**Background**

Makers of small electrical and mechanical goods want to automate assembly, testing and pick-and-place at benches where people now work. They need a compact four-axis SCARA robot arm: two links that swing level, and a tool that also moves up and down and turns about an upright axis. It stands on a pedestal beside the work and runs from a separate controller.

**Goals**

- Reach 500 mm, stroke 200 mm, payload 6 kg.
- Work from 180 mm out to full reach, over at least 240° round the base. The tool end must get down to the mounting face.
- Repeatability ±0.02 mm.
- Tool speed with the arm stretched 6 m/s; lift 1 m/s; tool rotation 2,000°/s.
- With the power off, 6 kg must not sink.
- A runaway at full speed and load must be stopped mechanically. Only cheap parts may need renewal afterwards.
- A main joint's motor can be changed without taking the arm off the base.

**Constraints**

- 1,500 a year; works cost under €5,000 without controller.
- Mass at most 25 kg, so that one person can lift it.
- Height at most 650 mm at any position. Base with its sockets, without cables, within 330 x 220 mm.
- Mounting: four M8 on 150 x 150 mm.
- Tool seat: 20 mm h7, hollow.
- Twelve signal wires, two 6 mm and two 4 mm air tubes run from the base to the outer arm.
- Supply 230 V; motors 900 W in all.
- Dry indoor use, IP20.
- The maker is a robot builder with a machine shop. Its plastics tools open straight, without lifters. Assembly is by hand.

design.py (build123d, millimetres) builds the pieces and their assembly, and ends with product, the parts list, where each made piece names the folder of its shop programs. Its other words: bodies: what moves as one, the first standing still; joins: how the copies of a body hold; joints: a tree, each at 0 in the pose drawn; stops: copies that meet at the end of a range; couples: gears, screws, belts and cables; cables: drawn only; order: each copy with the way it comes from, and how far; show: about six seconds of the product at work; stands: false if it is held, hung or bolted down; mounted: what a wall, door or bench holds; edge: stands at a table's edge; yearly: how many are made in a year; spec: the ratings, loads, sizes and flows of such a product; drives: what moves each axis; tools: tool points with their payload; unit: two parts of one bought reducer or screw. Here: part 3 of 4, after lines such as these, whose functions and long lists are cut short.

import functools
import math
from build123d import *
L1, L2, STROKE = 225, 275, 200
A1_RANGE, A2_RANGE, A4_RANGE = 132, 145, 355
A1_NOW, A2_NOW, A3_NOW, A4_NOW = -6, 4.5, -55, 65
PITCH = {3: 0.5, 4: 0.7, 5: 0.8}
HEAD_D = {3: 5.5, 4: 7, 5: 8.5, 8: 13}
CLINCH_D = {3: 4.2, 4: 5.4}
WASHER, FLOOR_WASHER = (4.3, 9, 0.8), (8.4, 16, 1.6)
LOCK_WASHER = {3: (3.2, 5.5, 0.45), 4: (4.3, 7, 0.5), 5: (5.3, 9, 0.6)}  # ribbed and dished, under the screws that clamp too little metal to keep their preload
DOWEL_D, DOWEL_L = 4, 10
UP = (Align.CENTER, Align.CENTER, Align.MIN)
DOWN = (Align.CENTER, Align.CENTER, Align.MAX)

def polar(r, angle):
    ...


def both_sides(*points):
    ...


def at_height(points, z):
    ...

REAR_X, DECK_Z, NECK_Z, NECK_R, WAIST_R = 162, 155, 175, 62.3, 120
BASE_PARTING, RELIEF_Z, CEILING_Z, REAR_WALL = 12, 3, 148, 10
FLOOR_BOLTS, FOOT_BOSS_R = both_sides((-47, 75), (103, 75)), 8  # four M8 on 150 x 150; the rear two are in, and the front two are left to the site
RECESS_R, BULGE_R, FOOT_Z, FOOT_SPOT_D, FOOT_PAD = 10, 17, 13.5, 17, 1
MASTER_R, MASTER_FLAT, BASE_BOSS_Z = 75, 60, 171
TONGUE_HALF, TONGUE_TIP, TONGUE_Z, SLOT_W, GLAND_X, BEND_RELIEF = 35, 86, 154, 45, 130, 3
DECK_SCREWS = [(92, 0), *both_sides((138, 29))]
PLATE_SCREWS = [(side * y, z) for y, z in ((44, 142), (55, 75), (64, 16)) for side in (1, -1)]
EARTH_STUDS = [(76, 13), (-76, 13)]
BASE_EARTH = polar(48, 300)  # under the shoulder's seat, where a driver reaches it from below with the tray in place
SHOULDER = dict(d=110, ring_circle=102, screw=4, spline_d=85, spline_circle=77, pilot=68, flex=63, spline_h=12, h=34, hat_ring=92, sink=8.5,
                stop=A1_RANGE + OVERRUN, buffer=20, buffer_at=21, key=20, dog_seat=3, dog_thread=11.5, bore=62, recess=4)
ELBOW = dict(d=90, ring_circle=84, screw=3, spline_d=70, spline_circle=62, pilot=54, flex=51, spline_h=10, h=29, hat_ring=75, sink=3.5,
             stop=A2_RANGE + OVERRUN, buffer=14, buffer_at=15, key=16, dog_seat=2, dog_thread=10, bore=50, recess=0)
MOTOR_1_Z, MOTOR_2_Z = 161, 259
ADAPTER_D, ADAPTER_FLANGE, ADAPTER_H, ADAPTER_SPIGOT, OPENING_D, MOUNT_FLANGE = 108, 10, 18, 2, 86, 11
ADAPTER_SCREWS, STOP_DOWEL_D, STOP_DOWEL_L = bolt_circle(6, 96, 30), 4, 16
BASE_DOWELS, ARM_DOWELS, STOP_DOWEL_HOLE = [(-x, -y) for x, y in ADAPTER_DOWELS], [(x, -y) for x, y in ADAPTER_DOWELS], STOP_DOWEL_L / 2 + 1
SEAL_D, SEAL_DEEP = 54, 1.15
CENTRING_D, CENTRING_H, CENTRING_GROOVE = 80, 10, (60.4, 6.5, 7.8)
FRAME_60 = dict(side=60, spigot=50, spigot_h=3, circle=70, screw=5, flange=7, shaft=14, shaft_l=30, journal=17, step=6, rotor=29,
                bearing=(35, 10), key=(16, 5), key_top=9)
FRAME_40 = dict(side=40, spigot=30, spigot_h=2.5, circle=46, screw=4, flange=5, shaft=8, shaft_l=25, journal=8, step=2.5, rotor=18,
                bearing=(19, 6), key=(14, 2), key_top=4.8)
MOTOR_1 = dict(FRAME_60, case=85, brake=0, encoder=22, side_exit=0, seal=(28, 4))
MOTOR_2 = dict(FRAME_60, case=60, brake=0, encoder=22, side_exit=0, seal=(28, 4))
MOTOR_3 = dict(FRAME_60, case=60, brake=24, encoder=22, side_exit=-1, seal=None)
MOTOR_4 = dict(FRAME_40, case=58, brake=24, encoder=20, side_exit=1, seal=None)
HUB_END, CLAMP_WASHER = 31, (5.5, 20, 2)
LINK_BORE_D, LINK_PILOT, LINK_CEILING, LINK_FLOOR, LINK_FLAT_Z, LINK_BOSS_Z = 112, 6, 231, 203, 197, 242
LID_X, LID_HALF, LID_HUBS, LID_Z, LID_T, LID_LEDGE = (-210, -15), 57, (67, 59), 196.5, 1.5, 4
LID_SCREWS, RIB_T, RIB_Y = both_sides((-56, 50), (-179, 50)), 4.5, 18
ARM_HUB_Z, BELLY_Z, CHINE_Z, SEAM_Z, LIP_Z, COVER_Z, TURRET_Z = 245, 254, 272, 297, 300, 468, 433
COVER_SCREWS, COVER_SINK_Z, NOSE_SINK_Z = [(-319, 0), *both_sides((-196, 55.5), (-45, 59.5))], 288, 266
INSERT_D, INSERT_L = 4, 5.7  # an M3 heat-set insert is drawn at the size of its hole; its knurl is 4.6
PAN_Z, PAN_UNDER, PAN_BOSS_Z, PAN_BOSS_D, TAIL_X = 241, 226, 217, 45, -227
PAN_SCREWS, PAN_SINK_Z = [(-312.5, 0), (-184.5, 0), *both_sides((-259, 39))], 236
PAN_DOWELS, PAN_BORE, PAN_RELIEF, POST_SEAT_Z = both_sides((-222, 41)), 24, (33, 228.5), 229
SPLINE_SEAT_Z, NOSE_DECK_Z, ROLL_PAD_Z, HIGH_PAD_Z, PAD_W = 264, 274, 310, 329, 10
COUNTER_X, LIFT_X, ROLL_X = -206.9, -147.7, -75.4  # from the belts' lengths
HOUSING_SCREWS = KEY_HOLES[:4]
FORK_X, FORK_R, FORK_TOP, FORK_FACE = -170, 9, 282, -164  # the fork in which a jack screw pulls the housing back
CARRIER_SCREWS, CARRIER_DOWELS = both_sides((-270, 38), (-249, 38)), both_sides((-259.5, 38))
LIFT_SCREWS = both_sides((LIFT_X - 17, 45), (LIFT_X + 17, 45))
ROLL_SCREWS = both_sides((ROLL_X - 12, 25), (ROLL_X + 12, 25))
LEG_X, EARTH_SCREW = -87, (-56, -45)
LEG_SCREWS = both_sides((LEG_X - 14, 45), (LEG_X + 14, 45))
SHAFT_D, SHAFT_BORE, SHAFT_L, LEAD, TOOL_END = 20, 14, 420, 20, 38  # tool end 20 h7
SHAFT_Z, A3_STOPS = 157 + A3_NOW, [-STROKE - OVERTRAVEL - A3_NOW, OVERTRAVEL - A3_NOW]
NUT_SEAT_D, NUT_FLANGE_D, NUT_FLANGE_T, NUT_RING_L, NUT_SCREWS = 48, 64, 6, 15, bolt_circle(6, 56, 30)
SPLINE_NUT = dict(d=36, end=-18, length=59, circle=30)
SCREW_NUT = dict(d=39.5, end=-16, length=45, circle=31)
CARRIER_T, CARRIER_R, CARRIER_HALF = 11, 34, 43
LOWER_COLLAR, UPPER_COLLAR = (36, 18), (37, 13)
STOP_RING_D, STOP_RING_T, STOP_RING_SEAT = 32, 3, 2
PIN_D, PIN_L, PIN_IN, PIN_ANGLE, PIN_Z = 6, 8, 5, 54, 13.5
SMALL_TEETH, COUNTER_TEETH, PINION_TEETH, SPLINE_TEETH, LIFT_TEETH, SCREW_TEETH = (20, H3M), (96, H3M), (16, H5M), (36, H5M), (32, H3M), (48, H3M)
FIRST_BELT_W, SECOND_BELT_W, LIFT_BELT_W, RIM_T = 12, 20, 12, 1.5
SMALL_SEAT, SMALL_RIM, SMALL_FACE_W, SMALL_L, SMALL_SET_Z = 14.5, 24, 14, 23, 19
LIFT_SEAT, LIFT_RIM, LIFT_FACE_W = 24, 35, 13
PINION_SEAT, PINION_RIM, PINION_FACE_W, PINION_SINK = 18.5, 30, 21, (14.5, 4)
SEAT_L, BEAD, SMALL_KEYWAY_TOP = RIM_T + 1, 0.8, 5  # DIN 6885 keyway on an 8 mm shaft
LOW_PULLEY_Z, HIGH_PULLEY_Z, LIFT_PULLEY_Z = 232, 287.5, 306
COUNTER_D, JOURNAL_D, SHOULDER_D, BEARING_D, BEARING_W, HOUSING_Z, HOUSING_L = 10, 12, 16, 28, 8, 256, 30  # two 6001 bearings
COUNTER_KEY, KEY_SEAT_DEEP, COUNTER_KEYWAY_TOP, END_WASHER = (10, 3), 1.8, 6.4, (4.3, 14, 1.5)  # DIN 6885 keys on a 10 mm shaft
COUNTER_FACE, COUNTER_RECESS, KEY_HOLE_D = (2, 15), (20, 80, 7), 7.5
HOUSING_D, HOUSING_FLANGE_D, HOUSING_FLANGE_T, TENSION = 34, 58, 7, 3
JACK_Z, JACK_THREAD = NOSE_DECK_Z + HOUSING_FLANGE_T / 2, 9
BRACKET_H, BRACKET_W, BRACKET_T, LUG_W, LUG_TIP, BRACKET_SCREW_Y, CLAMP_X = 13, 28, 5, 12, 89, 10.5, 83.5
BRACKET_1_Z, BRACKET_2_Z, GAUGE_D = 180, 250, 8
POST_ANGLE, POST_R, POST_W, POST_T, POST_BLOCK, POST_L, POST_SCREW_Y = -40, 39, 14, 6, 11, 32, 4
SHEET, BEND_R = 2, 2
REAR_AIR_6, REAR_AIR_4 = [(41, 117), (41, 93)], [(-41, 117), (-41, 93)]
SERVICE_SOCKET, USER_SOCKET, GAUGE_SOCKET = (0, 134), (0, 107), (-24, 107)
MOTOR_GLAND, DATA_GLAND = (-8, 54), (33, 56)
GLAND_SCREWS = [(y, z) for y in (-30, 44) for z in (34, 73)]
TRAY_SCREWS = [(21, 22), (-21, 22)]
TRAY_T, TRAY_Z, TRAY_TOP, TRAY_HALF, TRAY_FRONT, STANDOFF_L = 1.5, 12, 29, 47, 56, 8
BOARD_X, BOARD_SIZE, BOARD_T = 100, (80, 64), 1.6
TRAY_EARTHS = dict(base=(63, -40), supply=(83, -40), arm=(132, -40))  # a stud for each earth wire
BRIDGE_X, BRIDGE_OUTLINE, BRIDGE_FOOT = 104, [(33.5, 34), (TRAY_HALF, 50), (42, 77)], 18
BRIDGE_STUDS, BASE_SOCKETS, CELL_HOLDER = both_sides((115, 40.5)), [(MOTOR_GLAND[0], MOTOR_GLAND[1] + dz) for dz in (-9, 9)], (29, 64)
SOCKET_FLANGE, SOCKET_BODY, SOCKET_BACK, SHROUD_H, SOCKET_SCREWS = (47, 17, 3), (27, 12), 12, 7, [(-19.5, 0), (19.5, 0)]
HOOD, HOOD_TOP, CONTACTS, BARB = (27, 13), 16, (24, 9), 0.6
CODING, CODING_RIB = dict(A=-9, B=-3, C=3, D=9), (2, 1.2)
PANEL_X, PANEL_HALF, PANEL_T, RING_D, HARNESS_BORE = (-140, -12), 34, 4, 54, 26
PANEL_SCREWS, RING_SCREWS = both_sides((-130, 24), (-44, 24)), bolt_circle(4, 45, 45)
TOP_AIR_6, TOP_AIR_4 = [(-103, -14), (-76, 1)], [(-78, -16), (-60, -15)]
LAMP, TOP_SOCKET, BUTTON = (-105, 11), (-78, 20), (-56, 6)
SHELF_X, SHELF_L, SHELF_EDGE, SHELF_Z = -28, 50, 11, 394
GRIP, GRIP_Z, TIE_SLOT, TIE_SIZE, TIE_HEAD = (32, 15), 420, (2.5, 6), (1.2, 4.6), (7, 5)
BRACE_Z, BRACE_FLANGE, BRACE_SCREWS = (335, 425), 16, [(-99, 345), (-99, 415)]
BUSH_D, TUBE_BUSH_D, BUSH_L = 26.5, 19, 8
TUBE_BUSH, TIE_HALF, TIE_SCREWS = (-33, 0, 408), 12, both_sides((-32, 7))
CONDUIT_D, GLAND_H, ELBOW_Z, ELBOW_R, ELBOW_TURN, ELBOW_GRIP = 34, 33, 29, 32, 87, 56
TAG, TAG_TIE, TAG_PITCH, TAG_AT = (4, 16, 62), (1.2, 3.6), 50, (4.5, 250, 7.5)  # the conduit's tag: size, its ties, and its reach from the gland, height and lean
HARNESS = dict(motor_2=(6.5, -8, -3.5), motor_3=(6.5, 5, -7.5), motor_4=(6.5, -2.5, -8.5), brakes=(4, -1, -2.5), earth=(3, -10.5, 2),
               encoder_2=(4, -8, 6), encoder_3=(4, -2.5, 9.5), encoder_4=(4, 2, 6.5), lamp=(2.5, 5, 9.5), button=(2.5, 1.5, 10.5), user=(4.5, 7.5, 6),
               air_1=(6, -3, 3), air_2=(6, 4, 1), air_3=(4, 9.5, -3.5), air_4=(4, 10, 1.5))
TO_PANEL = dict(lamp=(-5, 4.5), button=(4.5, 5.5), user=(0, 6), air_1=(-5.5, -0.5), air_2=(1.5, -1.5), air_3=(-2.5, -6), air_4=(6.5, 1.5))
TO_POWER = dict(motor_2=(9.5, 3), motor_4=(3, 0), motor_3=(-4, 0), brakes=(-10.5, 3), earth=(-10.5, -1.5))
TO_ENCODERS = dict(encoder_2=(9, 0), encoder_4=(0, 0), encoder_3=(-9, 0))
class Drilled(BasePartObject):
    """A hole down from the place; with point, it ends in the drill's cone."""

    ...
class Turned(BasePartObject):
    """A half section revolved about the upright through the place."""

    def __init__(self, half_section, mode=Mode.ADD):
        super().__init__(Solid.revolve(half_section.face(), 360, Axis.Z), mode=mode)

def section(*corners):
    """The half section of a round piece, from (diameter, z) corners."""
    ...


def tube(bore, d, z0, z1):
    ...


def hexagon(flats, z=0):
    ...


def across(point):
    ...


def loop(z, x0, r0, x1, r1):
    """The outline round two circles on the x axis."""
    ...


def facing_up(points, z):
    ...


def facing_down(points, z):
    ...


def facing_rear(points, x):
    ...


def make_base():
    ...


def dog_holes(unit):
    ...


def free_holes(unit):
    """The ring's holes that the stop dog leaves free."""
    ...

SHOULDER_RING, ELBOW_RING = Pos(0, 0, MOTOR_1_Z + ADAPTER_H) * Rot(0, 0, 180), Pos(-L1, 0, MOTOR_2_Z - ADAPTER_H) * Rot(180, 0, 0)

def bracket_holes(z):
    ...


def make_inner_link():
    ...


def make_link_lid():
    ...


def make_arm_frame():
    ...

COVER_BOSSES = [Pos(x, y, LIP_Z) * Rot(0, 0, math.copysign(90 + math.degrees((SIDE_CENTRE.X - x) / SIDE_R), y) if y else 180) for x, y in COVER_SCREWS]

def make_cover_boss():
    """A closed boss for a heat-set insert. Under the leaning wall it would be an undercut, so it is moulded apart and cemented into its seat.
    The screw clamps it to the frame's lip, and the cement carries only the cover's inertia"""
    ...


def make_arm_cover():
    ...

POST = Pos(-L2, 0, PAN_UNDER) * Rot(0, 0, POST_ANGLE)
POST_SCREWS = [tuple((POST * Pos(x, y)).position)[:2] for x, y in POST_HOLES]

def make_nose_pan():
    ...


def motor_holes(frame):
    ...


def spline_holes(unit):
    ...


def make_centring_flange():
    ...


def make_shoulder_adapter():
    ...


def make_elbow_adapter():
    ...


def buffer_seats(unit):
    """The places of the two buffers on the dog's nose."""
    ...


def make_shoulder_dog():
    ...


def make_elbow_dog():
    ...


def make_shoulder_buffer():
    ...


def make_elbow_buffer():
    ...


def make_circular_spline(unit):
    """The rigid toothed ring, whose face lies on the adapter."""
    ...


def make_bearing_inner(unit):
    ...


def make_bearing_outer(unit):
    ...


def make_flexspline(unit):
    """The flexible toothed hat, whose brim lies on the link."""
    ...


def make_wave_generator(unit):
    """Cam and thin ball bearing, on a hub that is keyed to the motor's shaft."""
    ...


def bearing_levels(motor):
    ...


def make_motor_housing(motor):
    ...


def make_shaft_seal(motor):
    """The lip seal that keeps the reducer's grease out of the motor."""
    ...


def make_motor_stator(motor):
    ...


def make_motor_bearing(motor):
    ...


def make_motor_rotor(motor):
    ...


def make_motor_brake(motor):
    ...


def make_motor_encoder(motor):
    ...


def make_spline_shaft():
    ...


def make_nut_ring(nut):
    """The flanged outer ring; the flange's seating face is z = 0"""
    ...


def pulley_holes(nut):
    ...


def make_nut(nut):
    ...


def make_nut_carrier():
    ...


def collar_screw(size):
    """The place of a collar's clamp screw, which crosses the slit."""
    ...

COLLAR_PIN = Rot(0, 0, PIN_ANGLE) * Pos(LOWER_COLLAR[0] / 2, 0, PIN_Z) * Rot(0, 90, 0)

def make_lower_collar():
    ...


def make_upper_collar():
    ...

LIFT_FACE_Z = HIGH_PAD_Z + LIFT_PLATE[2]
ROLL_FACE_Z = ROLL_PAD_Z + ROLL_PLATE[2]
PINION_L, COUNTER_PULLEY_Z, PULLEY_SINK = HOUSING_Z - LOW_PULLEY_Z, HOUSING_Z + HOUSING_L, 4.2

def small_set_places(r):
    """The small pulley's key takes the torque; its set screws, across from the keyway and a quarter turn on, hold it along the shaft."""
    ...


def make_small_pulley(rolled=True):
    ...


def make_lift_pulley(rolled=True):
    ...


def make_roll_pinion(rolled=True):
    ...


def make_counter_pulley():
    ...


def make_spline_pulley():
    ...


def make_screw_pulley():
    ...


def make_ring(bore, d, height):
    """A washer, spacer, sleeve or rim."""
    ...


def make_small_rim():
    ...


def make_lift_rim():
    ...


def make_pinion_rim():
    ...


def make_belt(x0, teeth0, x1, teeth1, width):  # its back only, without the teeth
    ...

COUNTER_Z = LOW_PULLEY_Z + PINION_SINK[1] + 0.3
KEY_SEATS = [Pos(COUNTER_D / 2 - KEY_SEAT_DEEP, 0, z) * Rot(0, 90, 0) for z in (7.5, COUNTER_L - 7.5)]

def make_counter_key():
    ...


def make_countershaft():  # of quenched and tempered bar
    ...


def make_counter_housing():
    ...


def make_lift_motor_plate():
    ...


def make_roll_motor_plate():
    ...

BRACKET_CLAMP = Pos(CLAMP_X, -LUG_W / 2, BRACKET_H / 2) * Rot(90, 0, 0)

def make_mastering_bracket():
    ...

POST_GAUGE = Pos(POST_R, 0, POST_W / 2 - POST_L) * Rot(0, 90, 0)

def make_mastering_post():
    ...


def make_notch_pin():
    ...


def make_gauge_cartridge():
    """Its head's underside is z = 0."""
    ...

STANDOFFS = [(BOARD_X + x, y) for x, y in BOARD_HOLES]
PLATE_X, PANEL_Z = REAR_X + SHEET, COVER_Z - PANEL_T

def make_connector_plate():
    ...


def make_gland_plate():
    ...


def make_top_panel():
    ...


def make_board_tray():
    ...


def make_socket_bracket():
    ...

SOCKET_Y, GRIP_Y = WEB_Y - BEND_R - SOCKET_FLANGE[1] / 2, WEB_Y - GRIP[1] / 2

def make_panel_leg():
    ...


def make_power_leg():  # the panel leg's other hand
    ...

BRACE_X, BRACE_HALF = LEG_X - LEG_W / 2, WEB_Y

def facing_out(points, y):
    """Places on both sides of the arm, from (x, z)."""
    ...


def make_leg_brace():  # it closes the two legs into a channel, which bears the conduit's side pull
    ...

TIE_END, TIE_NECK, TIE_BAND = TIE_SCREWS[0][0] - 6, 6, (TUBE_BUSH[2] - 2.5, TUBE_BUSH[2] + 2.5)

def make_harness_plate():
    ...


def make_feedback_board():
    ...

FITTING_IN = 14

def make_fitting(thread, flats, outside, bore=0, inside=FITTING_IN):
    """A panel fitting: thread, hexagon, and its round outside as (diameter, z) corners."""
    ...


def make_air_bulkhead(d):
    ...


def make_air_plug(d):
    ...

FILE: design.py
@functools.cache
def make_locknut(thread, flats, height=3):
    with BuildPart() as nut:
        extrude(hexagon(flats), amount=height)
        Cylinder(thread / 2, height, align=UP, mode=Mode.SUBTRACT)
    return nut.part


def make_service_socket():
    return make_fitting(20, 23, [(19, 3), (19, 6), (21, 6), (21, 24), (18, 27), (6, 27), (6, 29)])


def make_user_socket():
    return make_fitting(20, 23, [(19, 3), (19, 6), (22, 6), (22, 12), (19, 12), (19, 15), (23, 15), (23, 27), (20, 29), (7, 29), (7, 33), (3, 33), (3, 36)])


@functools.cache
def make_small_socket():
    return make_fitting(12, 14, [(12, 3), (12, 7), (13.5, 7), (13.5, 10), (11, 11)])


def make_button():
    return make_fitting(12, 14, [(13, 2), (13, 4), (9, 4), (9, 6)])


def make_motor_gland():
    return make_fitting(32, 36, [(31, 5), (31, 8), (36, 8), (36, 19), (33, 20), (33, 22), (35, 22), (35, 25), (29, 28)], 23, 10)


def make_data_gland():
    return make_fitting(16, 19, [(15, 4), (15, 6), (21, 6), (21, 14), (18, 15), (18, 17), (20, 17), (20, 22), (14, 25)], 8.2, 10)


def make_lamp():
    with BuildPart() as lamp:
        with BuildSketch(Plane.XZ):
            with BuildLine():
                Polyline((0, 13), (0, -20), (9, -20), (9, -10), (11, -10), (11, 0), (13.5, 0), (13.5, 3))
                EllipticalCenterArc((0, 3), 13.5, 10, start_angle=0, arc_size=90)
            make_face()
        revolve(axis=Axis.Z)
    return lamp.part


def make_conduit_gland():
    with BuildPart() as gland:
        revolve(section((HARNESS_BORE, -12), (32, -12), (32, 0), (50, 0), (50, 3), (47, 3), (47, 5), (50, 5), (50, 8), (46, 8), (46, 10), (53, 11), (53, 24),
                        (47, GLAND_H), (CONDUIT_D + 0.4, GLAND_H), (CONDUIT_D + 0.4, 10), (HARNESS_BORE, 10)), Axis.Z)
        with BuildSketch(Plane.XY.offset(9)):
            Circle(30)
            RegularPolygon(24, 6, major_radius=False, mode=Mode.SUBTRACT)
        extrude(amount=GLAND_H, mode=Mode.SUBTRACT)
    return gland.part


def make_swivel_flange():
    with BuildPart() as flange:
        revolve(section((34, 0), (RING_D, 0), (RING_D, 7), (RING_D - 6, 11), (34, 11), (34, 7), (38, 7), (38, 4), (34, 4)), Axis.Z)
        with Locations(facing_down(RING_SCREWS, 0)):
            Drilled(3, 7)
    return flange.part


def make_swivel_nut():
    with BuildPart() as nut:
        revolve(section((HARNESS_BORE, -PANEL_T), (27.6, -PANEL_T), (27.6, 0.5), (33.92, 0.5), (33.92, 4.05), (37.9, 4.05), (37.9, 6.95), (33.92, 6.95), (33.92, 12), (42, 12), (44, 13), (44, 20),
                        (42, 21), (HARNESS_BORE, 21)), Axis.Z)
    return nut.part


BEND_END = Pos(ELBOW_R, 0, ELBOW_Z) * Rot(0, ELBOW_TURN, 0) * Pos(-ELBOW_R, 0, 0)


def make_conduit_elbow():
    with BuildPart() as elbow:
        revolve(section((HARNESS_BORE, 21), (38, 21), (38, 23), (42, 23), (42, ELBOW_Z - 2), (39, ELBOW_Z), (HARNESS_BORE, ELBOW_Z)), Axis.Z)
        with BuildSketch(Plane.XY.offset(ELBOW_Z)):
            Circle(15.5)
            Circle(HARNESS_BORE / 2, mode=Mode.SUBTRACT)
        revolve(axis=Axis((ELBOW_R, 0, ELBOW_Z), (0, 1, 0)), revolution_arc=ELBOW_TURN)
        with Locations(BEND_END):
            Turned(section((HARNESS_BORE, 0), (31, 0), (31, 4), (44, 11), (45, 42), (42, 42), (42, 45), (45, 45), (44, ELBOW_GRIP - 3), (40, ELBOW_GRIP),
                           (CONDUIT_D + 0.4, ELBOW_GRIP), (CONDUIT_D + 0.4, 20), (HARNESS_BORE, 20)))
            with Locations(at_height(both_sides((7, 22.5), (-7, 22.5)), 29)):  # windows of the retaining clip
                Box(7, 6, 14, mode=Mode.SUBTRACT)
    return elbow.part


def make_bush(outline, holes):  # squeezed, it grips each lead and tube
    with BuildPart() as bush:
        with BuildSketch():
            add(outline)
            for name, place in holes.items():
                with Locations(place[-2:]):
                    Circle(HARNESS[name][0] / 2, mode=Mode.SUBTRACT)
        extrude(amount=BUSH_L / 2, both=True)
    return bush.part


def tie_round(bundle, head):
    with BuildPart() as tie:
        with BuildSketch():
            offset(bundle, amount=TIE_SIZE[0])
            with Locations(head):
                Rectangle(*TIE_HEAD)
            add(bundle, mode=Mode.SUBTRACT)
        extrude(amount=TIE_SIZE[1] / 2, both=True)
    return tie.part


@functools.cache
def make_lead_tie():  # round a leg's bush, and through the leg's slots
    with BuildSketch() as bundle:
        SlotOverall(*GRIP)
        Rectangle(GRIP[0], GRIP[1] / 2 + SHEET, align=(Align.CENTER, Align.MIN))
    return tie_round(bundle.sketch, Location((GRIP[0] / 2 + 2, 0), 90))


def make_cable_tie():  # round the tubes' bush and the harness plate's neck
    r = TUBE_BUSH_D / 2
    corner = Vector(r + TRAY_T, TIE_NECK)
    touch = Vector(polar(r, math.degrees(math.atan2(corner.Y, corner.X) + math.acos(r / corner.length))))
    with BuildSketch() as bundle:
        with BuildLine():
            Polyline(touch, corner, across(corner), across(touch))
            ThreePointArc(across(touch), (-r, 0), touch)
        make_face()
    return tie_round(bundle.sketch, Pos(0, r + 2))


def tie_band():
    return tube(CONDUIT_D, CONDUIT_D + 2 * TAG_TIE[0], -TAG_TIE[1] / 2, TAG_TIE[1] / 2)


TAG_TIES = [Pos(0, 0, side * TAG_PITCH / 2) for side in (1, -1)]


@functools.cache
def make_tag_tie():
    with BuildPart() as tie:
        revolve(tie_band(), Axis.Z)
        with Locations((-CONDUIT_D / 2 - TAG_TIE[0] / 2, 0, 0)):
            Box(5, 6, TAG_TIE[1] + 2.4, align=(Align.MAX, Align.CENTER, Align.CENTER))
    return tie.part


def make_conduit_tag():
    """The carrier of the harness's label; the ties pass through its ends."""
    with BuildPart() as tag:
        with Locations((CONDUIT_D / 2 - 1, 0, 0)):
            Box(*TAG, align=(Align.MIN, Align.CENTER, Align.CENTER))
        fillet(tag.edges().filter_by(Axis.X), 3)
        with Locations(TAG_TIES):
            Turned(tie_band(), mode=Mode.SUBTRACT)
    return tag.part


def keyed_outline(z, margin, coding):
    """The block of contacts, with one corner cut off, and the groove of its coding."""
    with BuildSketch(Plane.XY.offset(z)) as sketch:
        Rectangle(CONTACTS[0] + 2 * margin, CONTACTS[1] + 2 * margin)
        chamfer(sketch.vertices().sort_by_distance((*CONTACTS, 0))[0], 2)
        with Locations((CODING[coding], -CONTACTS[1] / 2)):
            Rectangle(CODING_RIB[0] - 2 * margin, 2 * (CODING_RIB[1] - margin), mode=Mode.SUBTRACT)
    return sketch.sketch


def both_ends(*corners):
    """A latch's side view at each end of a connector."""
    with BuildSketch(Plane.XZ) as sketch:
        Polygon(*corners, align=None)
        mirror(about=Plane.YZ)
    return sketch.sketch


def make_socket(coding):
    """Its flange lies on z = 0, and the leads leave its back"""
    end = SOCKET_BODY[0] / 2
    with BuildPart() as socket:
        Box(*SOCKET_FLANGE, align=UP)
        with Locations((0, 0, -SOCKET_BACK)):
            Box(*SOCKET_BODY, SOCKET_BACK + SHROUD_H, align=UP)
        extrude(both_ends((end, SHROUD_H - 2), (end + BARB, SHROUD_H - 2), (end, SHROUD_H)), amount=3, both=True)
        extrude(keyed_outline(SHROUD_H, 0.1, coding), amount=-SHROUD_H, mode=Mode.SUBTRACT)
        with Locations(at_height(SOCKET_SCREWS, SOCKET_FLANGE[2])):
            Drilled(3, SOCKET_FLANGE[2])
    return socket.part


def make_plug(coding):
    """As it sits in its socket"""
    end, hook, tip = HOOD[0] / 2, SHROUD_H - 2.1, SOCKET_FLANGE[2] + 0.3
    with BuildPart() as plug:
        with Locations((0, 0, SHROUD_H)):
            Box(*HOOD, HOOD_TOP - SHROUD_H, align=UP)
        extrude(keyed_outline(SHROUD_H, 0, coding), amount=0.3 - SHROUD_H)
        extrude(both_ends((end, HOOD_TOP), (end, HOOD_TOP - 1.5), (end + 0.8, HOOD_TOP - 1.5), (end + 0.8, hook), (end + 0.1, hook), (end + 0.8, tip), (end + 1.7, tip),
                          (end + 1.7, HOOD_TOP)), amount=3, both=True)
    return plug.part


CELL_D, CELL_L, CELL_Z, CAP_THREAD = 14.3, 50.3, -41, 18


def make_cell_holder():
    with BuildPart() as holder:
        extrude(hexagon(23), amount=3)
        revolve(section((0, CELL_Z - 4), (18, CELL_Z - 4), (18, -FITTING_IN), (20, -FITTING_IN), (20, 3), (CAP_THREAD, 3), (CAP_THREAD, 9), (0, 9)), Axis.Z)
        with Locations((0, 0, 9)):
            Drilled(CELL_D + 0.7, 9 - CELL_Z)
    return holder.part


def make_cell_cap():
    with BuildPart() as cap:
        revolve(section((CAP_THREAD, 3), (21, 3), (21, 11), (20, 12), (0, 12), (0, CELL_Z + CELL_L), (CAP_THREAD, CELL_Z + CELL_L)), Axis.Z)
    return cap.part


def make_cell():
    with BuildPart() as cell:
        revolve(section((0, 0), (CELL_D, 0), (CELL_D, CELL_L - 1.2), (5, CELL_L - 1.2), (5, CELL_L), (0, CELL_L)), Axis.Z)
    return cell.part


LUG_BARREL, LUG_T, TOOTHED_WASHER = (8, 0, 7), 0.8, (4.3, 8, 0.5)


@functools.cache
def make_ring_lug():
    with BuildPart() as lug:
        extrude(loop(0, 0, 4, LUG_BARREL[0], 2.4), amount=LUG_T)
        with Locations(LUG_BARREL[:2]):
            Cylinder(2, LUG_BARREL[2], align=UP)
        with Locations((0, 0, LUG_T)):
            Drilled(4.3, LUG_T)
    return lug.part


# ======== Standard parts
@functools.cache
def make_cap_screw(size, length):
    head = HEAD_D[size]
    with BuildPart() as screw:
        revolve(section((0, -length), (0.77 * size, -length), (size, 0.12 * size - length), (size, 0), (head, 0), (head, 0.9 * size), (0.9 * head, size), (0, size)), Axis.Z)
        extrude(hexagon({3: 2.5, 4: 3, 5: 4, 8: 6}[size], size), amount=-0.55 * size, mode=Mode.SUBTRACT)
    return screw.part


def make_floor_bolt():
    """It ends here at the pedestal's top, z = 0"""
    with BuildPart() as bolt:
        with Locations((0, 0, FOOT_Z + FLOOR_WASHER[2])):
            add(make_cap_screw(8, 30))
        split(bisect_by=Plane.XY, keep=Keep.TOP)
    return bolt.part


@functools.cache
def make_button_screw(length):
    with BuildPart() as screw:
        revolve(section((0, -length), (2.3, -length), (3, 0.36 - length), (3, 0), (5.7, 0), (5.7, 0.25), (5.2, 0.66), (4, 1.3), (2.6, 1.65), (0, 1.65)), Axis.Z)
        extrude(hexagon(2, 1.65), amount=-1.1, mode=Mode.SUBTRACT)
    return screw.part


@functools.cache
def make_set_screw(size, length):
    with BuildPart() as screw:
        revolve(section((0, -length), (0.77 * size, -length), (size, 0.12 * size - length), (size, 0), (0, 0)), Axis.Z)
        extrude(hexagon(size / 2), amount=-size / 2, mode=Mode.SUBTRACT)
    return screw.part


def make_lock_washer(size):  # pressed flat, and without its ribs
    return make_ring(*LOCK_WASHER[size])


@functools.cache
def make_dowel(d, length):
    with BuildPart() as dowel:
        Cylinder(d / 2, length, align=UP)
        chamfer(dowel.edges().filter_by(GeomType.CIRCLE), 0.1 * d)
    return dowel.part


@functools.cache
def make_clinch_nut(size):
    d, height = {3: (6.3, 1.5), 4: (7.9, 2)}[size]
    with BuildPart() as nut:
        revolve(section((size, -0.9), (CLINCH_D[size], -0.9), (CLINCH_D[size], 0), (d, 0), (d, height), (size, height)), Axis.Z)
    return nut.part


@functools.cache
def make_insert():
    with BuildPart() as insert:
        revolve(tube(3, INSERT_D, -INSERT_L, 0), Axis.Z)
    return insert.part


def make_o_ring(bore, cord):
    with BuildPart() as ring:
        Torus((bore + cord) / 2, cord / 2)
    return ring.part


@functools.cache
def make_stud():
    with BuildPart() as stud:
        revolve(section((0, 0), (4, 0), (4, 9.5), (3.1, 10), (0, 10)), Axis.Z)
    return stud.part


@functools.cache
def make_rod(size, length):
    with BuildPart() as rod:
        Cylinder(size / 2, length, align=DOWN)
        chamfer(rod.edges().filter_by(GeomType.CIRCLE), 0.12 * size)
    return rod.part


# ======== Where the pieces stand
FLIP = Rot(180, 0, 0)
LINK = Rot(0, 0, A1_NOW)
LINK_END = LINK * Pos(-L1, 0, 0)
ARM = LINK_END * Rot(0, 0, A2_NOW)
QUILL = ARM * Pos(-L2, 0, 0)
ROLL = QUILL * Rot(0, 0, A4_NOW + 10)
DRIVE_1, DRIVE_2 = Pos(0, 0, MOTOR_1_Z), ARM * Pos(0, 0, MOTOR_2_Z) * FLIP
ADAPTER_1 = DRIVE_1 * Rot(0, 0, 180)
GEAR_1, GEAR_2 = ADAPTER_1 * Pos(0, 0, ADAPTER_H), DRIVE_2 * Pos(0, 0, ADAPTER_H)
OUTPUT_1, OUTPUT_2 = LINK * SHOULDER_RING, LINK * ELBOW_RING
DRIVE_3, DRIVE_4 = ARM * Pos(LIFT_X, 0, LIFT_FACE_Z) * Rot(0, 0, 180) * FLIP, ARM * Pos(ROLL_X, 0, ROLL_FACE_Z) * FLIP
COUNTER = ARM * Pos(COUNTER_X, 0, 0)
PULLEY_3, PULLEY_4 = ARM * Pos(LIFT_X, 0, LIFT_PULLEY_Z) * Rot(0, 0, 180), ARM * Pos(ROLL_X, 0, HIGH_PULLEY_Z)
PINION, COUNTER_FOOT = COUNTER * Pos(0, 0, LOW_PULLEY_Z), COUNTER * Pos(0, 0, COUNTER_Z)
COUNTER_BEARINGS = [COUNTER * Pos(0, 0, z) for z in (HOUSING_Z, HOUSING_Z + HOUSING_L - BEARING_W)]
SMALL_SET_SCREWS = [PULLEY_4 * place for place in small_set_places(FRAME_40["shaft"] / 2 + 2.99)]
COUNTER_ENDS = [PINION * Pos(0, 0, PINION_SINK[1]) * FLIP, COUNTER * Pos(0, 0, COUNTER_PULLEY_Z + COUNTER_FACE[1])]
LOW_COLLAR = QUILL * Pos(0, 0, SHAFT_Z + TOOL_END) * Rot(0, 0, A4_NOW + POST_ANGLE - PIN_ANGLE)
TOP_COLLAR = ROLL * Pos(0, 0, SHAFT_Z + SHAFT_L - UPPER_COLLAR[1]) * Rot(0, 0, 45)
COLLAR_SCREWS = [LOW_COLLAR * collar_screw(LOWER_COLLAR), TOP_COLLAR * collar_screw(UPPER_COLLAR)]
BRACKETS = [LINK * Pos(0, 0, BRACKET_1_Z), ARM * Pos(0, 0, BRACKET_2_Z)]
GAUGES = [*[bracket * Pos(MASTER_R, 0, BRACKET_H) for bracket in BRACKETS], ARM * POST * POST_GAUGE]
NOTCH_PINS = [Pos(MASTER_R, 0, BASE_BOSS_Z), LINK_END * Pos(MASTER_R, 0, LINK_BOSS_Z), LOW_COLLAR * COLLAR_PIN]
DOWELS = [ARM * place for place in facing_up(CARRIER_DOWELS, HIGH_PAD_Z) + facing_up(PAN_DOWELS, PAN_Z)]
STOP_DOWELS = facing_up(BASE_DOWELS, MOTOR_1_Z) + [ARM * place for place in facing_up(ARM_DOWELS, MOTOR_2_Z)]
DOG_1, DOG_2 = OUTPUT_1 * Pos(0, 0, SHOULDER["spline_h"]) * FLIP, OUTPUT_2 * Pos(0, 0, ELBOW["spline_h"]) * FLIP
BUFFERS_1, BUFFERS_2 = [[dog * place for place in buffer_seats(unit)] for dog, unit in ((DOG_1, SHOULDER), (DOG_2, ELBOW))]
JACK = ARM * Pos(FORK_FACE, 0, JACK_Z) * Rot(0, 90, 0)
SHAFT_ENDS = [DRIVE_1 * Pos(0, 0, HUB_END), DRIVE_2 * Pos(0, 0, HUB_END), PULLEY_3 * Pos(0, 0, -SEAT_L) * FLIP]
BOARD_Z, NUT_T = TRAY_Z + STANDOFF_L, 3
EARTH_SEATS = [*facing_up(TRAY_EARTHS.values(), TRAY_Z + TRAY_T), Pos(*BASE_EARTH, CEILING_Z) * FLIP, ARM * Pos(*EARTH_SCREW, LIP_Z)]
EARTH_LUGS = [place * Pos(0, 0, TOOTHED_WASHER[2]) for place in EARTH_SEATS]
GLAND, TIE = Pos(GLAND_X, 0, TONGUE_Z + SHEET), ARM * Pos(TUBE_BUSH)
SOCKETS = [*facing_rear(BASE_SOCKETS, BRIDGE_X), *[ARM * place for place in facing_up(both_sides((SHELF_X, SOCKET_Y)), SHELF_Z)]]
GRIPS = [ARM * place for place in facing_up(both_sides((SHELF_X, GRIP_Y)), GRIP_Z)]
HOLDER, = facing_rear([CELL_HOLDER], BRIDGE_X)
MOTOR_ENTRY, DATA_ENTRY = facing_rear([MOTOR_GLAND, DATA_GLAND], PLATE_X + SHEET)


def on_panels(rear, top):
    return facing_rear(rear, PLATE_X) + [ARM * place for place in facing_up(top, COVER_Z)]


def behind(places, height=NUT_T):
    """The places of the locknuts of fittings, under the top panel or behind the base's sheets."""
    return [place * Pos(0, 0, -(PANEL_T if place.position.Z > SEAM_Z else SHEET) - height) for place in places]


AIR_6, AIR_4 = on_panels(REAR_AIR_6, TOP_AIR_6), on_panels(REAR_AIR_4, TOP_AIR_4)
SERVICE, USER, SOCKET_1, SOCKET_2, KEY, LIGHT = on_panels([SERVICE_SOCKET, USER_SOCKET, GAUGE_SOCKET], [TOP_SOCKET, BUTTON, LAMP])


# The faces that the locked screws clamp
LID_SEATS = [LINK * place for place in facing_down(LID_SCREWS, LID_Z - LID_T)]
LEG_SEATS = [ARM * place for place in facing_up(LEG_SCREWS, LIP_Z + SHEET)]
SHAFT_END_SEATS = [place * Pos(0, 0, CLAMP_WASHER[2]) for place in SHAFT_ENDS]
COUNTER_END_SEATS = [place * Pos(0, 0, END_WASHER[2]) for place in COUNTER_ENDS]
PLATE_SEATS, DECK_SEATS, TRAY_SEATS = facing_rear(PLATE_SCREWS, PLATE_X), facing_up(DECK_SCREWS, TONGUE_Z + SHEET), facing_rear(TRAY_SCREWS, PLATE_X)
ON_LOCK = {size: Pos(0, 0, thickness) for size, (_, _, thickness) in LOCK_WASHER.items()}


def conduit_heading(a1):
    """The conduit's elbow swivels until it faces the gland on the base."""
    x, y = polar(L1, a1)
    return math.degrees(math.atan2(y, x + GLAND_X))


HEADING, SWIVEL_RANGE = conduit_heading(A1_NOW), A2_RANGE + round(A1_RANGE - conduit_heading(A1_RANGE))
SWIVEL = Pos(ARM.position) * Pos(0, 0, COVER_Z) * Rot(0, 0, HEADING)
ARCH = Pos(GLAND_X, 0, 0) * Rot(0, 0, HEADING)


def on_arch(reach, z, lean):
    return ARCH * Pos(-reach, 0, z) * Rot(0, -lean, 0)


if __name__ == "__main__":
    cap, button, grub, washer = make_cap_screw, make_button_screw, make_set_screw, make_ring(*WASHER)
    bearing_60, bearing_40 = make_motor_bearing(FRAME_60), make_motor_bearing(FRAME_40)
    assembly = Compound(children=[
        # Base and shoulder
        Pos() * make_base(),  # Base-1
        *[place * make_ring(*FLOOR_WASHER) for place in facing_up(FLOOR_BOLTS[2:], FOOT_Z)],  # Floor washer
        *[place * make_floor_bolt() for place in facing_up(FLOOR_BOLTS[2:], 0)],  # Floor bolt
        ADAPTER_1 * make_shoulder_adapter(),  # Shoulder adapter-1
        DRIVE_1 * make_centring_flange(),  # Centring flange-1
        DRIVE_1 * Pos(0, 0, sum(CENTRING_GROOVE[1:]) / 2) * make_o_ring(SHOULDER["bore"] - 2, 1),  # Centring seal-1
        DRIVE_1 * make_motor_housing(MOTOR_1),  # Shoulder motor housing-1
        DRIVE_1 * make_motor_stator(MOTOR_1),  # Shoulder stator-1
        DRIVE_1 * make_motor_rotor(MOTOR_1),  # Shoulder rotor-1
        DRIVE_1 * make_motor_encoder(MOTOR_1),  # Shoulder encoder-1
        DRIVE_1 * make_shaft_seal(MOTOR_1),  # Shoulder shaft seal-1
        *[DRIVE_1 * Pos(0, 0, z) * bearing_60 for z in bearing_levels(MOTOR_1)],  # Shoulder motor bearing
        DRIVE_1 * make_wave_generator(SHOULDER),  # Shoulder wave generator-1
        GEAR_1 * make_circular_spline(SHOULDER),  # Shoulder circular spline-1
        GEAR_1 * make_bearing_inner(SHOULDER),  # Shoulder bearing inner ring-1
        OUTPUT_1 * make_bearing_outer(SHOULDER),  # Shoulder bearing outer ring-1
        OUTPUT_1 * make_flexspline(SHOULDER),  # Shoulder flexspline-1
        GEAR_1 * Pos(0, 0, 0.375) * make_o_ring(SHOULDER["pilot"] + 1, 1),  # Shoulder spline seal-1
        OUTPUT_1 * Pos(0, 0, SHOULDER["h"] - SEAL_DEEP / 2) * make_o_ring(SHOULDER["hat_ring"], 1.5),  # Shoulder hat seal-1
        *[OUTPUT_1 * place * cap(4, 30) for place in facing_down(free_holes(SHOULDER), SHOULDER["spline_h"])],  # Shoulder ring screw
        DOG_1 * make_shoulder_dog(),  # Shoulder stop dog-1
        *[DOG_1 * place * cap(4, 35) for place in facing_up(dog_holes(SHOULDER), SHOULDER["dog_seat"])],  # Shoulder dog screw
        *[place * make_shoulder_buffer() for place in BUFFERS_1],  # Shoulder stop buffer
        *[DRIVE_1 * place * cap(4, 16) for place in facing_down(spline_holes(SHOULDER), SHOULDER["sink"])],  # Shoulder spline screw
        *[DRIVE_1 * place * cap(5, 20) for place in facing_down(ADAPTER_SCREWS, -MOUNT_FLANGE)],  # Shoulder mount screw
        *[DRIVE_1 * place * cap(5, 20) for place in facing_down(motor_holes(FRAME_60), -FRAME_60["flange"])],  # Shoulder motor screw
        # Inner link and elbow
        LINK * make_inner_link(),  # Inner link-1
        LINK * Pos(0, 0, LID_Z - LID_T) * make_link_lid(),  # Link lid-1
        *[place * make_lock_washer(3) for place in LID_SEATS],  # Lid lock washer
        *[place * ON_LOCK[3] * button(8) for place in LID_SEATS],  # Lid screw
        DRIVE_2 * make_elbow_adapter(),  # Elbow adapter-1
        DRIVE_2 * make_motor_housing(MOTOR_2),  # Elbow motor housing-1
        DRIVE_2 * make_motor_stator(MOTOR_2),  # Elbow stator-1
        DRIVE_2 * make_motor_rotor(MOTOR_2),  # Elbow rotor-1
        DRIVE_2 * make_motor_encoder(MOTOR_2),  # Elbow encoder-1
        DRIVE_2 * make_shaft_seal(MOTOR_2),  # Elbow shaft seal-1
        *[DRIVE_2 * Pos(0, 0, z) * bearing_60 for z in bearing_levels(MOTOR_2)],  # Elbow motor bearing
        DRIVE_2 * make_wave_generator(ELBOW),  # Elbow wave generator-1
        GEAR_2 * make_circular_spline(ELBOW),  # Elbow circular spline-1
        GEAR_2 * make_bearing_inner(ELBOW),  # Elbow bearing inner ring-1
        OUTPUT_2 * make_bearing_outer(ELBOW),  # Elbow bearing outer ring-1
        OUTPUT_2 * make_flexspline(ELBOW),  # Elbow flexspline-1
        GEAR_2 * Pos(0, 0, 0.375) * make_o_ring(ELBOW["pilot"] + 1, 1),  # Elbow spline seal-1

        OUTPUT_2 * Pos(0, 0, ELBOW["h"] - SEAL_DEEP / 2) * make_o_ring(ELBOW["hat_ring"], 1.5),  # Elbow hat seal-1
        *[OUTPUT_2 * place * cap(3, 25) for place in facing_down(free_holes(ELBOW), ELBOW["spline_h"])],  # Elbow ring screw
        DOG_2 * make_elbow_dog(),  # Elbow stop dog-1
        *[DOG_2 * place * cap(3, 30) for place in facing_up(dog_holes(ELBOW), ELBOW["dog_seat"])],  # Elbow dog screw
        *[DRIVE_2 * place * cap(3, 20) for place in facing_down(spline_holes(ELBOW), ELBOW["sink"])],  # Elbow spline screw
        *[DRIVE_2 * place * cap(5, 20) for place in facing_down(ADAPTER_SCREWS, -MOUNT_FLANGE)],  # Elbow mount screw
        *[DRIVE_2 * place * cap(5, 16) for place in facing_down(motor_holes(FRAME_60), -FRAME_60["flange"])],  # Elbow motor screw
        *[drive * Pos(0, 0, SEAL_DEEP / 2) * make_o_ring(FRAME_60["spigot"], 1.5) for drive in (DRIVE_1, DRIVE_2)],  # Motor seal
        *[place * make_elbow_buffer() for place in BUFFERS_2],  # Stop buffer
        *[place * make_ring(*CLAMP_WASHER) for place in SHAFT_ENDS],  # Shaft end washer
        *[place * make_lock_washer(5) for place in SHAFT_END_SEATS],  # Shaft end lock washer
        *[place * ON_LOCK[5] * cap(5, 12) for place in SHAFT_END_SEATS],  # Shaft end screw
        *[place * Pos(0, 0, -DOWEL_L / 2) * make_dowel(DOWEL_D, DOWEL_L) for place in DOWELS],  # Dowel
        *[place * Pos(0, 0, -STOP_DOWEL_L / 2) * make_dowel(STOP_DOWEL_D, STOP_DOWEL_L) for place in STOP_DOWELS],  # Adapter dowel
        # Outer arm and ball screw spline
        ARM * make_arm_frame(),  # Arm frame-1
        ROLL * Pos(0, 0, SHAFT_Z) * make_spline_shaft(),  # Spline shaft-1
        QUILL * Pos(0, 0, SPLINE_SEAT_Z) * make_nut_ring(SPLINE_NUT),  # Spline nut ring-1
        ROLL * Pos(0, 0, SPLINE_SEAT_Z) * make_nut(SPLINE_NUT),  # Spline nut-1
        *[QUILL * place * cap(4, 16) for place in facing_down(NUT_SCREWS, SPLINE_SEAT_Z - NUT_FLANGE_T)],  # Spline ring screw
        ROLL * Pos(0, 0, LOW_PULLEY_Z) * make_spline_pulley(),  # Spline pulley-1
        *[ROLL * place * cap(4, 16) for place in facing_down(pulley_holes(SPLINE_NUT), LOW_PULLEY_Z + PULLEY_SINK)],  # Spline pulley screw
        QUILL * Pos(0, 0, HIGH_PAD_Z) * make_nut_carrier(),  # Nut carrier-1
        *[ARM * place * cap(4, 20) for place in facing_up(CARRIER_SCREWS, HIGH_PAD_Z + CARRIER_T)],  # Carrier screw
        QUILL * Pos(0, 0, HIGH_PAD_Z) * make_nut_ring(SCREW_NUT),  # Ball nut ring-1
        QUILL * Pos(0, 0, HIGH_PAD_Z) * make_nut(SCREW_NUT),  # Ball nut-1
        *[QUILL * place * cap(4, 16) for place in facing_down(NUT_SCREWS, HIGH_PAD_Z - NUT_FLANGE_T)],  # Ball nut ring screw
        QUILL * Pos(0, 0, LIFT_PULLEY_Z) * make_screw_pulley(),  # Ball nut pulley-1
        *[QUILL * place * cap(4, 10) for place in facing_down(pulley_holes(SCREW_NUT), LIFT_PULLEY_Z + PULLEY_SINK)],  # Ball nut pulley screw
        LOW_COLLAR * make_lower_collar(),  # Lower collar-1
        TOP_COLLAR * make_upper_collar(),  # Upper collar-1
        *[place * cap(4, 12) for place in COLLAR_SCREWS],  # Collar screw
        TOP_COLLAR * Pos(0, 0, -STOP_RING_T) * make_ring(SHAFT_D - 0.6, STOP_RING_D, STOP_RING_T),  # Upper buffer-1
        QUILL * Pos(0, 0, PAN_BOSS_Z + STOP_RING_SEAT - STOP_RING_T) * make_ring(SHAFT_D + 1, STOP_RING_D - 0.2, STOP_RING_T),  # Lower buffer-1
        # Lift drive
        ARM * Pos(LIFT_X, 0, HIGH_PAD_Z) * make_lift_motor_plate(),  # Lift motor plate-1
        *[ARM * place * washer for place in facing_up(LIFT_SCREWS, LIFT_FACE_Z)],  # Lift plate washer
        *[ARM * place * cap(4, 16) for place in facing_up(LIFT_SCREWS, LIFT_FACE_Z + WASHER[2])],  # Lift plate screw
        DRIVE_3 * make_motor_housing(MOTOR_3),  # Lift motor housing-1
        DRIVE_3 * make_motor_stator(MOTOR_3),  # Lift stator-1
        DRIVE_3 * make_motor_rotor(MOTOR_3),  # Lift rotor-1
        DRIVE_3 * make_motor_brake(MOTOR_3),  # Lift brake-1
        DRIVE_3 * make_motor_encoder(MOTOR_3),  # Lift encoder-1
        *[DRIVE_3 * Pos(0, 0, z) * bearing_60 for z in bearing_levels(MOTOR_3)],  # Lift motor bearing
        *[DRIVE_3 * place * cap(5, 12) for place in facing_down(motor_holes(FRAME_60), -FRAME_60["flange"])],  # Lift motor screw
        PULLEY_3 * make_lift_pulley(),  # Lift pulley-1
        *[PULLEY_3 * Pos(0, 0, z) * make_lift_rim() for z in (-RIM_T, LIFT_FACE_W)],  # Lift pulley rim
        ARM * Pos(0, 0, LIFT_PULLEY_Z + 0.5) * make_belt(-L2, SCREW_TEETH, LIFT_X, LIFT_TEETH, LIFT_BELT_W),  # Lift belt-1
        # Roll drive
        ARM * Pos(ROLL_X, 0, ROLL_PAD_Z) * make_roll_motor_plate(),  # Roll motor plate-1
        *[ARM * place * washer for place in facing_up(ROLL_SCREWS, ROLL_FACE_Z)],  # Roll plate washer
        *[ARM * place * cap(4, 16) for place in facing_up(ROLL_SCREWS, ROLL_FACE_Z + WASHER[2])],  # Roll plate screw
        DRIVE_4 * make_motor_housing(MOTOR_4),  # Roll motor housing-1
        DRIVE_4 * make_motor_stator(MOTOR_4),  # Roll stator-1
        DRIVE_4 * make_motor_rotor(MOTOR_4),  # Roll rotor-1
        DRIVE_4 * make_motor_brake(MOTOR_4),  # Roll brake-1
        DRIVE_4 * make_motor_encoder(MOTOR_4),  # Roll encoder-1
        *[DRIVE_4 * Pos(0, 0, z) * bearing_40 for z in bearing_levels(MOTOR_4)],  # Roll motor bearing
        *[DRIVE_4 * place * cap(4, 10) for place in facing_down(motor_holes(FRAME_40), -FRAME_40["flange"])],  # Roll motor screw
        PULLEY_4 * make_small_pulley(),  # Small pulley-1
        *[PULLEY_4 * Pos(0, 0, z) * make_small_rim() for z in (-RIM_T, SMALL_FACE_W)],  # Small pulley rim
        *[place * grub(3, 3) for place in SMALL_SET_SCREWS],  # Small pulley set screw
        COUNTER_FOOT * make_countershaft(),  # Countershaft-1
        *[COUNTER_FOOT * place * make_counter_key() for place in KEY_SEATS],  # Countershaft key
        PINION * make_roll_pinion(),  # Roll pinion-1
        *[PINION * Pos(0, 0, z) * make_pinion_rim() for z in (-RIM_T, PINION_FACE_W)],  # Pinion rim
        COUNTER * Pos(0, 0, HOUSING_Z) * make_counter_housing(),  # Countershaft housing-1
        *[place * make_ring(JOURNAL_D, 17.1, BEARING_W) for place in COUNTER_BEARINGS],  # Bearing inner ring
        *[place * make_ring(17.6, BEARING_D, BEARING_W) for place in COUNTER_BEARINGS],  # Bearing outer ring
        *[COUNTER * place * washer for place in facing_up(HOUSING_SCREWS, NOSE_DECK_Z + HOUSING_FLANGE_T)],  # Housing washer
        *[COUNTER * place * cap(4, 16) for place in facing_up(HOUSING_SCREWS, NOSE_DECK_Z + HOUSING_FLANGE_T + WASHER[2])],  # Housing screw
        JACK * cap(4, 20),  # Jack screw-1
        COUNTER * Pos(0, 0, COUNTER_PULLEY_Z) * make_counter_pulley(),  # Countershaft pulley-1
        *[place * make_ring(*END_WASHER) for place in COUNTER_ENDS],  # Countershaft end washer
        *[place * make_lock_washer(4) for place in COUNTER_END_SEATS],  # Countershaft lock washer
        *[place * ON_LOCK[4] * cap(4, 10) for place in COUNTER_END_SEATS],  # Countershaft end screw
        ARM * Pos(0, 0, HIGH_PULLEY_Z + 1) * make_belt(COUNTER_X, COUNTER_TEETH, ROLL_X, SMALL_TEETH, FIRST_BELT_W),  # First roll belt-1
        ARM * Pos(0, 0, LOW_PULLEY_Z + 0.5) * make_belt(-L2, SPLINE_TEETH, COUNTER_X, PINION_TEETH, SECOND_BELT_W),  # Second roll belt-1
        # Covers and top panel
        ARM * make_nose_pan(),  # Nose pan-1
        *[ARM * place * cap(3, 12) for place in facing_down(PAN_SCREWS, PAN_SINK_Z)],  # Pan screw
        ARM * make_arm_cover(),  # Arm cover-1
        *[ARM * place * make_cover_boss() for place in COVER_BOSSES],  # Cover boss
        *[ARM * place * make_insert() for place in facing_down(COVER_SCREWS, LIP_Z)],  # Cover insert
        *[ARM * place * cap(3, 20) for place in facing_down(COVER_SCREWS[1:], COVER_SINK_Z)],  # Cover screw
        ARM * Pos(*COVER_SCREWS[0], NOSE_SINK_Z) * FLIP * cap(3, 40),  # Nose screw-1
        ARM * Pos(LEG_X, 0, 0) * make_panel_leg(),  # Panel leg-1
        ARM * Pos(LEG_X, 0, 0) * make_power_leg(),  # Power leg-1
        *[place * make_lock_washer(4) for place in LEG_SEATS],  # Leg lock washer
        *[place * ON_LOCK[4] * cap(4, 10) for place in LEG_SEATS],  # Leg screw
        *[ARM * place * make_clinch_nut(3) for place in facing_down(PANEL_SCREWS, PANEL_Z - SHEET)],  # Leg clinch nut
        ARM * make_leg_brace(),  # Leg brace-1
        *[ARM * place * FLIP * make_clinch_nut(3) for place in facing_out(BRACE_SCREWS, BRACE_HALF - TRAY_T)],  # Brace clinch nut
        *[ARM * place * button(6) for place in facing_out(BRACE_SCREWS, PANEL_HALF)],  # Brace screw
        ARM * Pos(0, 0, PANEL_Z) * make_top_panel(),  # Top panel-1
        *[ARM * place * cap(3, 8) for place in facing_up(PANEL_SCREWS, COVER_Z)],  # Panel screw
        ARM * make_harness_plate(),  # Harness plate-1
        *[ARM * place * make_clinch_nut(3) for place in facing_down(TIE_SCREWS, PANEL_Z - TRAY_T)],  # Harness clinch nut
        *[ARM * place * button(8) for place in facing_up(TIE_SCREWS, COVER_Z)],  # Harness plate screw
        GLAND * Pos(0, 0, -BUSH_L) * make_bush(Circle(BUSH_D / 2), HARNESS),  # Harness bush-1
        TIE * make_bush(Circle(TUBE_BUSH_D / 2), TO_PANEL),  # Tube bush-1
        TIE * make_cable_tie(),  # Cable tie-1
        GRIPS[0] * make_bush(SlotOverall(*GRIP), TO_ENCODERS),  # Encoder bush-1
        GRIPS[1] * make_bush(SlotOverall(*GRIP), TO_POWER),  # Power bush-1
        *[place * make_lead_tie() for place in (GRIPS[0], GRIPS[1] * FLIP)],  # Lead tie
        ARM * Pos(0, 0, COVER_Z) * make_swivel_flange(),  # Swivel flange-1
        *[ARM * place * button(10) for place in facing_down(RING_SCREWS, PANEL_Z)],  # Swivel screw
        SWIVEL * make_swivel_nut(),  # Swivel nut-1
        SWIVEL * make_conduit_elbow(),  # Conduit elbow-1
        LIGHT * make_lamp(),  # Lamp-1
        *[place * make_locknut(22, 27) for place in behind([LIGHT])],  # Lamp locknut
        KEY * make_button(),  # Brake button-1
        # Mastering fixtures
        *[place * make_mastering_bracket() for place in BRACKETS],  # Mastering bracket
        *[bracket * place * cap(3, 10) for bracket in BRACKETS for place in facing_rear(bracket_holes(0), MASTER_FLAT + BRACKET_T)],  # Bracket screw
        *[bracket * BRACKET_CLAMP * cap(3, 12) for bracket in BRACKETS],  # Gauge clamp screw
        ARM * POST * make_mastering_post(),  # Mastering post-1
        *[ARM * place * button(8) for place in facing_up(POST_SCREWS, POST_SEAT_Z)],  # Post screw
        ARM * POST * Pos(POST_R - POST_BLOCK / 2, 0, 0.01 - POST_L) * FLIP * grub(3, 3),  # Gauge set screw-1
        *[place * make_gauge_cartridge() for place in GAUGES],  # Gauge cartridge
        *[place * make_notch_pin() for place in NOTCH_PINS],  # Notch pin
        # Connector plate
        Pos() * make_connector_plate(),  # Connector plate-1
        *[place * make_lock_washer(4) for place in PLATE_SEATS],  # Plate lock washer
        *[place * ON_LOCK[4] * cap(4, 8) for place in PLATE_SEATS],  # Plate screw
        *[place * make_lock_washer(4) for place in DECK_SEATS],  # Deck lock washer
        *[place * ON_LOCK[4] * cap(4, 10) for place in DECK_SEATS],  # Deck screw
        Plane.YZ.offset(PLATE_X).location * make_gland_plate(),  # Gland plate-1
        *[place * FLIP * make_clinch_nut(3) for place in facing_rear(GLAND_SCREWS, REAR_X)],  # Plate clinch nut
        *[place * cap(3, 6) for place in facing_rear(GLAND_SCREWS, PLATE_X + SHEET)],  # Gland plate screw
        MOTOR_ENTRY * make_motor_gland(),  # Motor cable gland-1
        *[place * make_locknut(32, 36, 5) for place in behind([MOTOR_ENTRY], 5)],  # Motor gland locknut
        DATA_ENTRY * make_data_gland(),  # Data cable gland-1
        *[place * make_locknut(16, 19) for place in behind([DATA_ENTRY])],  # Data gland locknut
        GLAND * make_conduit_gland(),  # Conduit gland-1
        *[place * make_locknut(32, 36, 5) for place in behind([GLAND], 5)],  # Conduit locknut
        on_arch(*TAG_AT) * make_conduit_tag(),  # Conduit tag-1
        *[on_arch(*TAG_AT) * place * make_tag_tie() for place in TAG_TIES],  # Tag tie
        SERVICE * make_service_socket(),  # Service socket-1
        USER * make_user_socket(),  # User socket-1
        *[place * make_locknut(20, 23) for place in behind([SERVICE, USER])],  # Socket locknut
        *[place * make_small_socket() for place in (SOCKET_1, SOCKET_2)],  # Small socket
        *[place * make_air_bulkhead(6) for place in AIR_6],  # Large air bulkhead
        *[place * make_air_bulkhead(4) for place in AIR_4],  # Small air bulkhead
        *[place * make_air_plug(6) for place in AIR_6],  # Large air plug
        *[place * make_air_plug(4) for place in AIR_4],  # Small air plug
        *[place * make_locknut(12, 14) for place in behind([*AIR_6[:2], SOCKET_1, *AIR_6[2:], SOCKET_2, KEY])],  # Locknut M12
        *[place * make_locknut(10, 12) for place in behind(AIR_4)],  # Locknut M10
        # Board, connectors, cell and earthing
        Pos() * make_board_tray(),  # Board tray-1
        *[place * FLIP * make_clinch_nut(4) for place in facing_rear(TRAY_SCREWS, REAR_X - TRAY_T)],  # Tray clinch nut
        *[place * make_lock_washer(4) for place in TRAY_SEATS],  # Tray lock washer
        *[place * ON_LOCK[4] * cap(4, 8) for place in TRAY_SEATS],  # Tray screw
        *[place * make_ring(3, CLINCH_D[3], STANDOFF_L) for place in facing_up(STANDOFFS, TRAY_Z)],  # Standoff
        Pos(BOARD_X, 0, BOARD_Z) * make_feedback_board(),  # Feedback board-1
        *[place * button(6) for place in facing_up(STANDOFFS, BOARD_Z + BOARD_T)],  # Board screw
        *[place * make_stud() for place in facing_up(TRAY_EARTHS.values(), TRAY_Z)],  # Tray earth stud
        *[place * make_stud() for place in facing_up(BRIDGE_STUDS, TRAY_Z)],  # Bracket stud
        Pos() * make_socket_bracket(),  # Socket bracket-1
        *[place * make_locknut(4, 7, 3.2) for place in facing_up(BRIDGE_STUDS, TRAY_Z + TRAY_T + SHEET)],  # Bracket nut
        SOCKETS[0] * make_socket("A"),  # Lower supply socket-1
        SOCKETS[1] * make_socket("B"),  # Upper supply socket-1
        SOCKETS[2] * make_socket("C"),  # Encoder socket-1
        SOCKETS[3] * make_socket("D"),  # Harness socket-1
        *[socket * place * button(6) for socket in SOCKETS for place in facing_down(SOCKET_SCREWS, -SHEET)],  # Socket screw
        SOCKETS[0] * make_plug("A"),  # Lower supply plug-1
        SOCKETS[1] * make_plug("B"),  # Upper supply plug-1
        SOCKETS[2] * make_plug("C"),  # Encoder plug-1
        SOCKETS[3] * make_plug("D"),  # Harness plug-1
        HOLDER * make_cell_holder(),  # Cell holder-1
        *[place * make_locknut(20, 23) for place in behind([HOLDER])],  # Holder locknut
        HOLDER * Pos(0, 0, CELL_Z) * make_cell(),  # Backup cell-1
        HOLDER * make_cell_cap(),  # Holder cap-1
        *[place * make_ring(*TOOTHED_WASHER) for place in EARTH_SEATS],  # Toothed washer
        *[place * make_ring_lug() for place in EARTH_LUGS],  # Earth lug
        *[place * Pos(0, 0, LUG_T) * make_locknut(4, 7, 3.2) for place in EARTH_LUGS[:3]],  # Tray earth nut
        EARTH_LUGS[3] * Pos(0, 0, LUG_T) * cap(4, 8),  # Base earth screw-1
        EARTH_LUGS[4] * Pos(0, 0, LUG_T) * cap(4, 10),  # Arm earth screw-1
        *[place * make_rod(4, 16) for place in facing_rear(EARTH_STUDS, REAR_X + 10)],  # Earth stud
        *[place * make_ring(*TOOTHED_WASHER) for place in facing_rear(EARTH_STUDS, REAR_X)],  # Earth washer
        *[place * make_locknut(4, 7, 3.2) for place in facing_rear(EARTH_STUDS, REAR_X + TOOTHED_WASHER[2])],  # Earth nut
    ])


# ======== Parts list: name, the body of each copy, and what it is
def made(folder, material, finish):
    return {"folder": folder, "material": material, "finish": finish}


def bought(name, finish=None, material=None, grams=None, threads=None):
    facts = {"bought": name, "finish": finish, "material": material, "grams": grams, "threads": threads}
    return {key: value for key, value in facts.items() if value}


def tapped(size, points, z0, z1):
    return [{"male": False, "d": size, "pitch": PITCH[size], "from": [x, y, z0], "to": [x, y, z1]} for x, y in points]


def fitting(name, d, pitch, grams, finish="nickel", material="brass C360", length=FITTING_IN):
    return bought(name, finish, material, grams, [{"male": True, "d": d, "pitch": pitch, "from": [0, 0, 0], "to": [0, 0, -length]}])


def locknut(d, pitch, grams, height=NUT_T):
    return bought(f"locknut M{d} x {pitch}", "nickel", "brass C360", grams, [{"male": False, "d": d, "pitch": pitch, "from": [0, 0, 0], "to": [0, 0, height]}])


def screw(size, length, standard="ISO4762"):
    return bought(f"{standard} M{size}x{length}", "stainless steel")


def drive_screw(size, length):
    """Class 12.9; like the set screws, it goes in with threadlocker."""
    return bought(f"ISO4762 M{size}x{length}", "blackened steel")


def lock_washer(size):
    return bought(f"ribbed lock washer DIN 9250 S {size}", "zinc steel", "spring steel", {3: 0.05, 4: 0.1, 5: 0.2}[size])
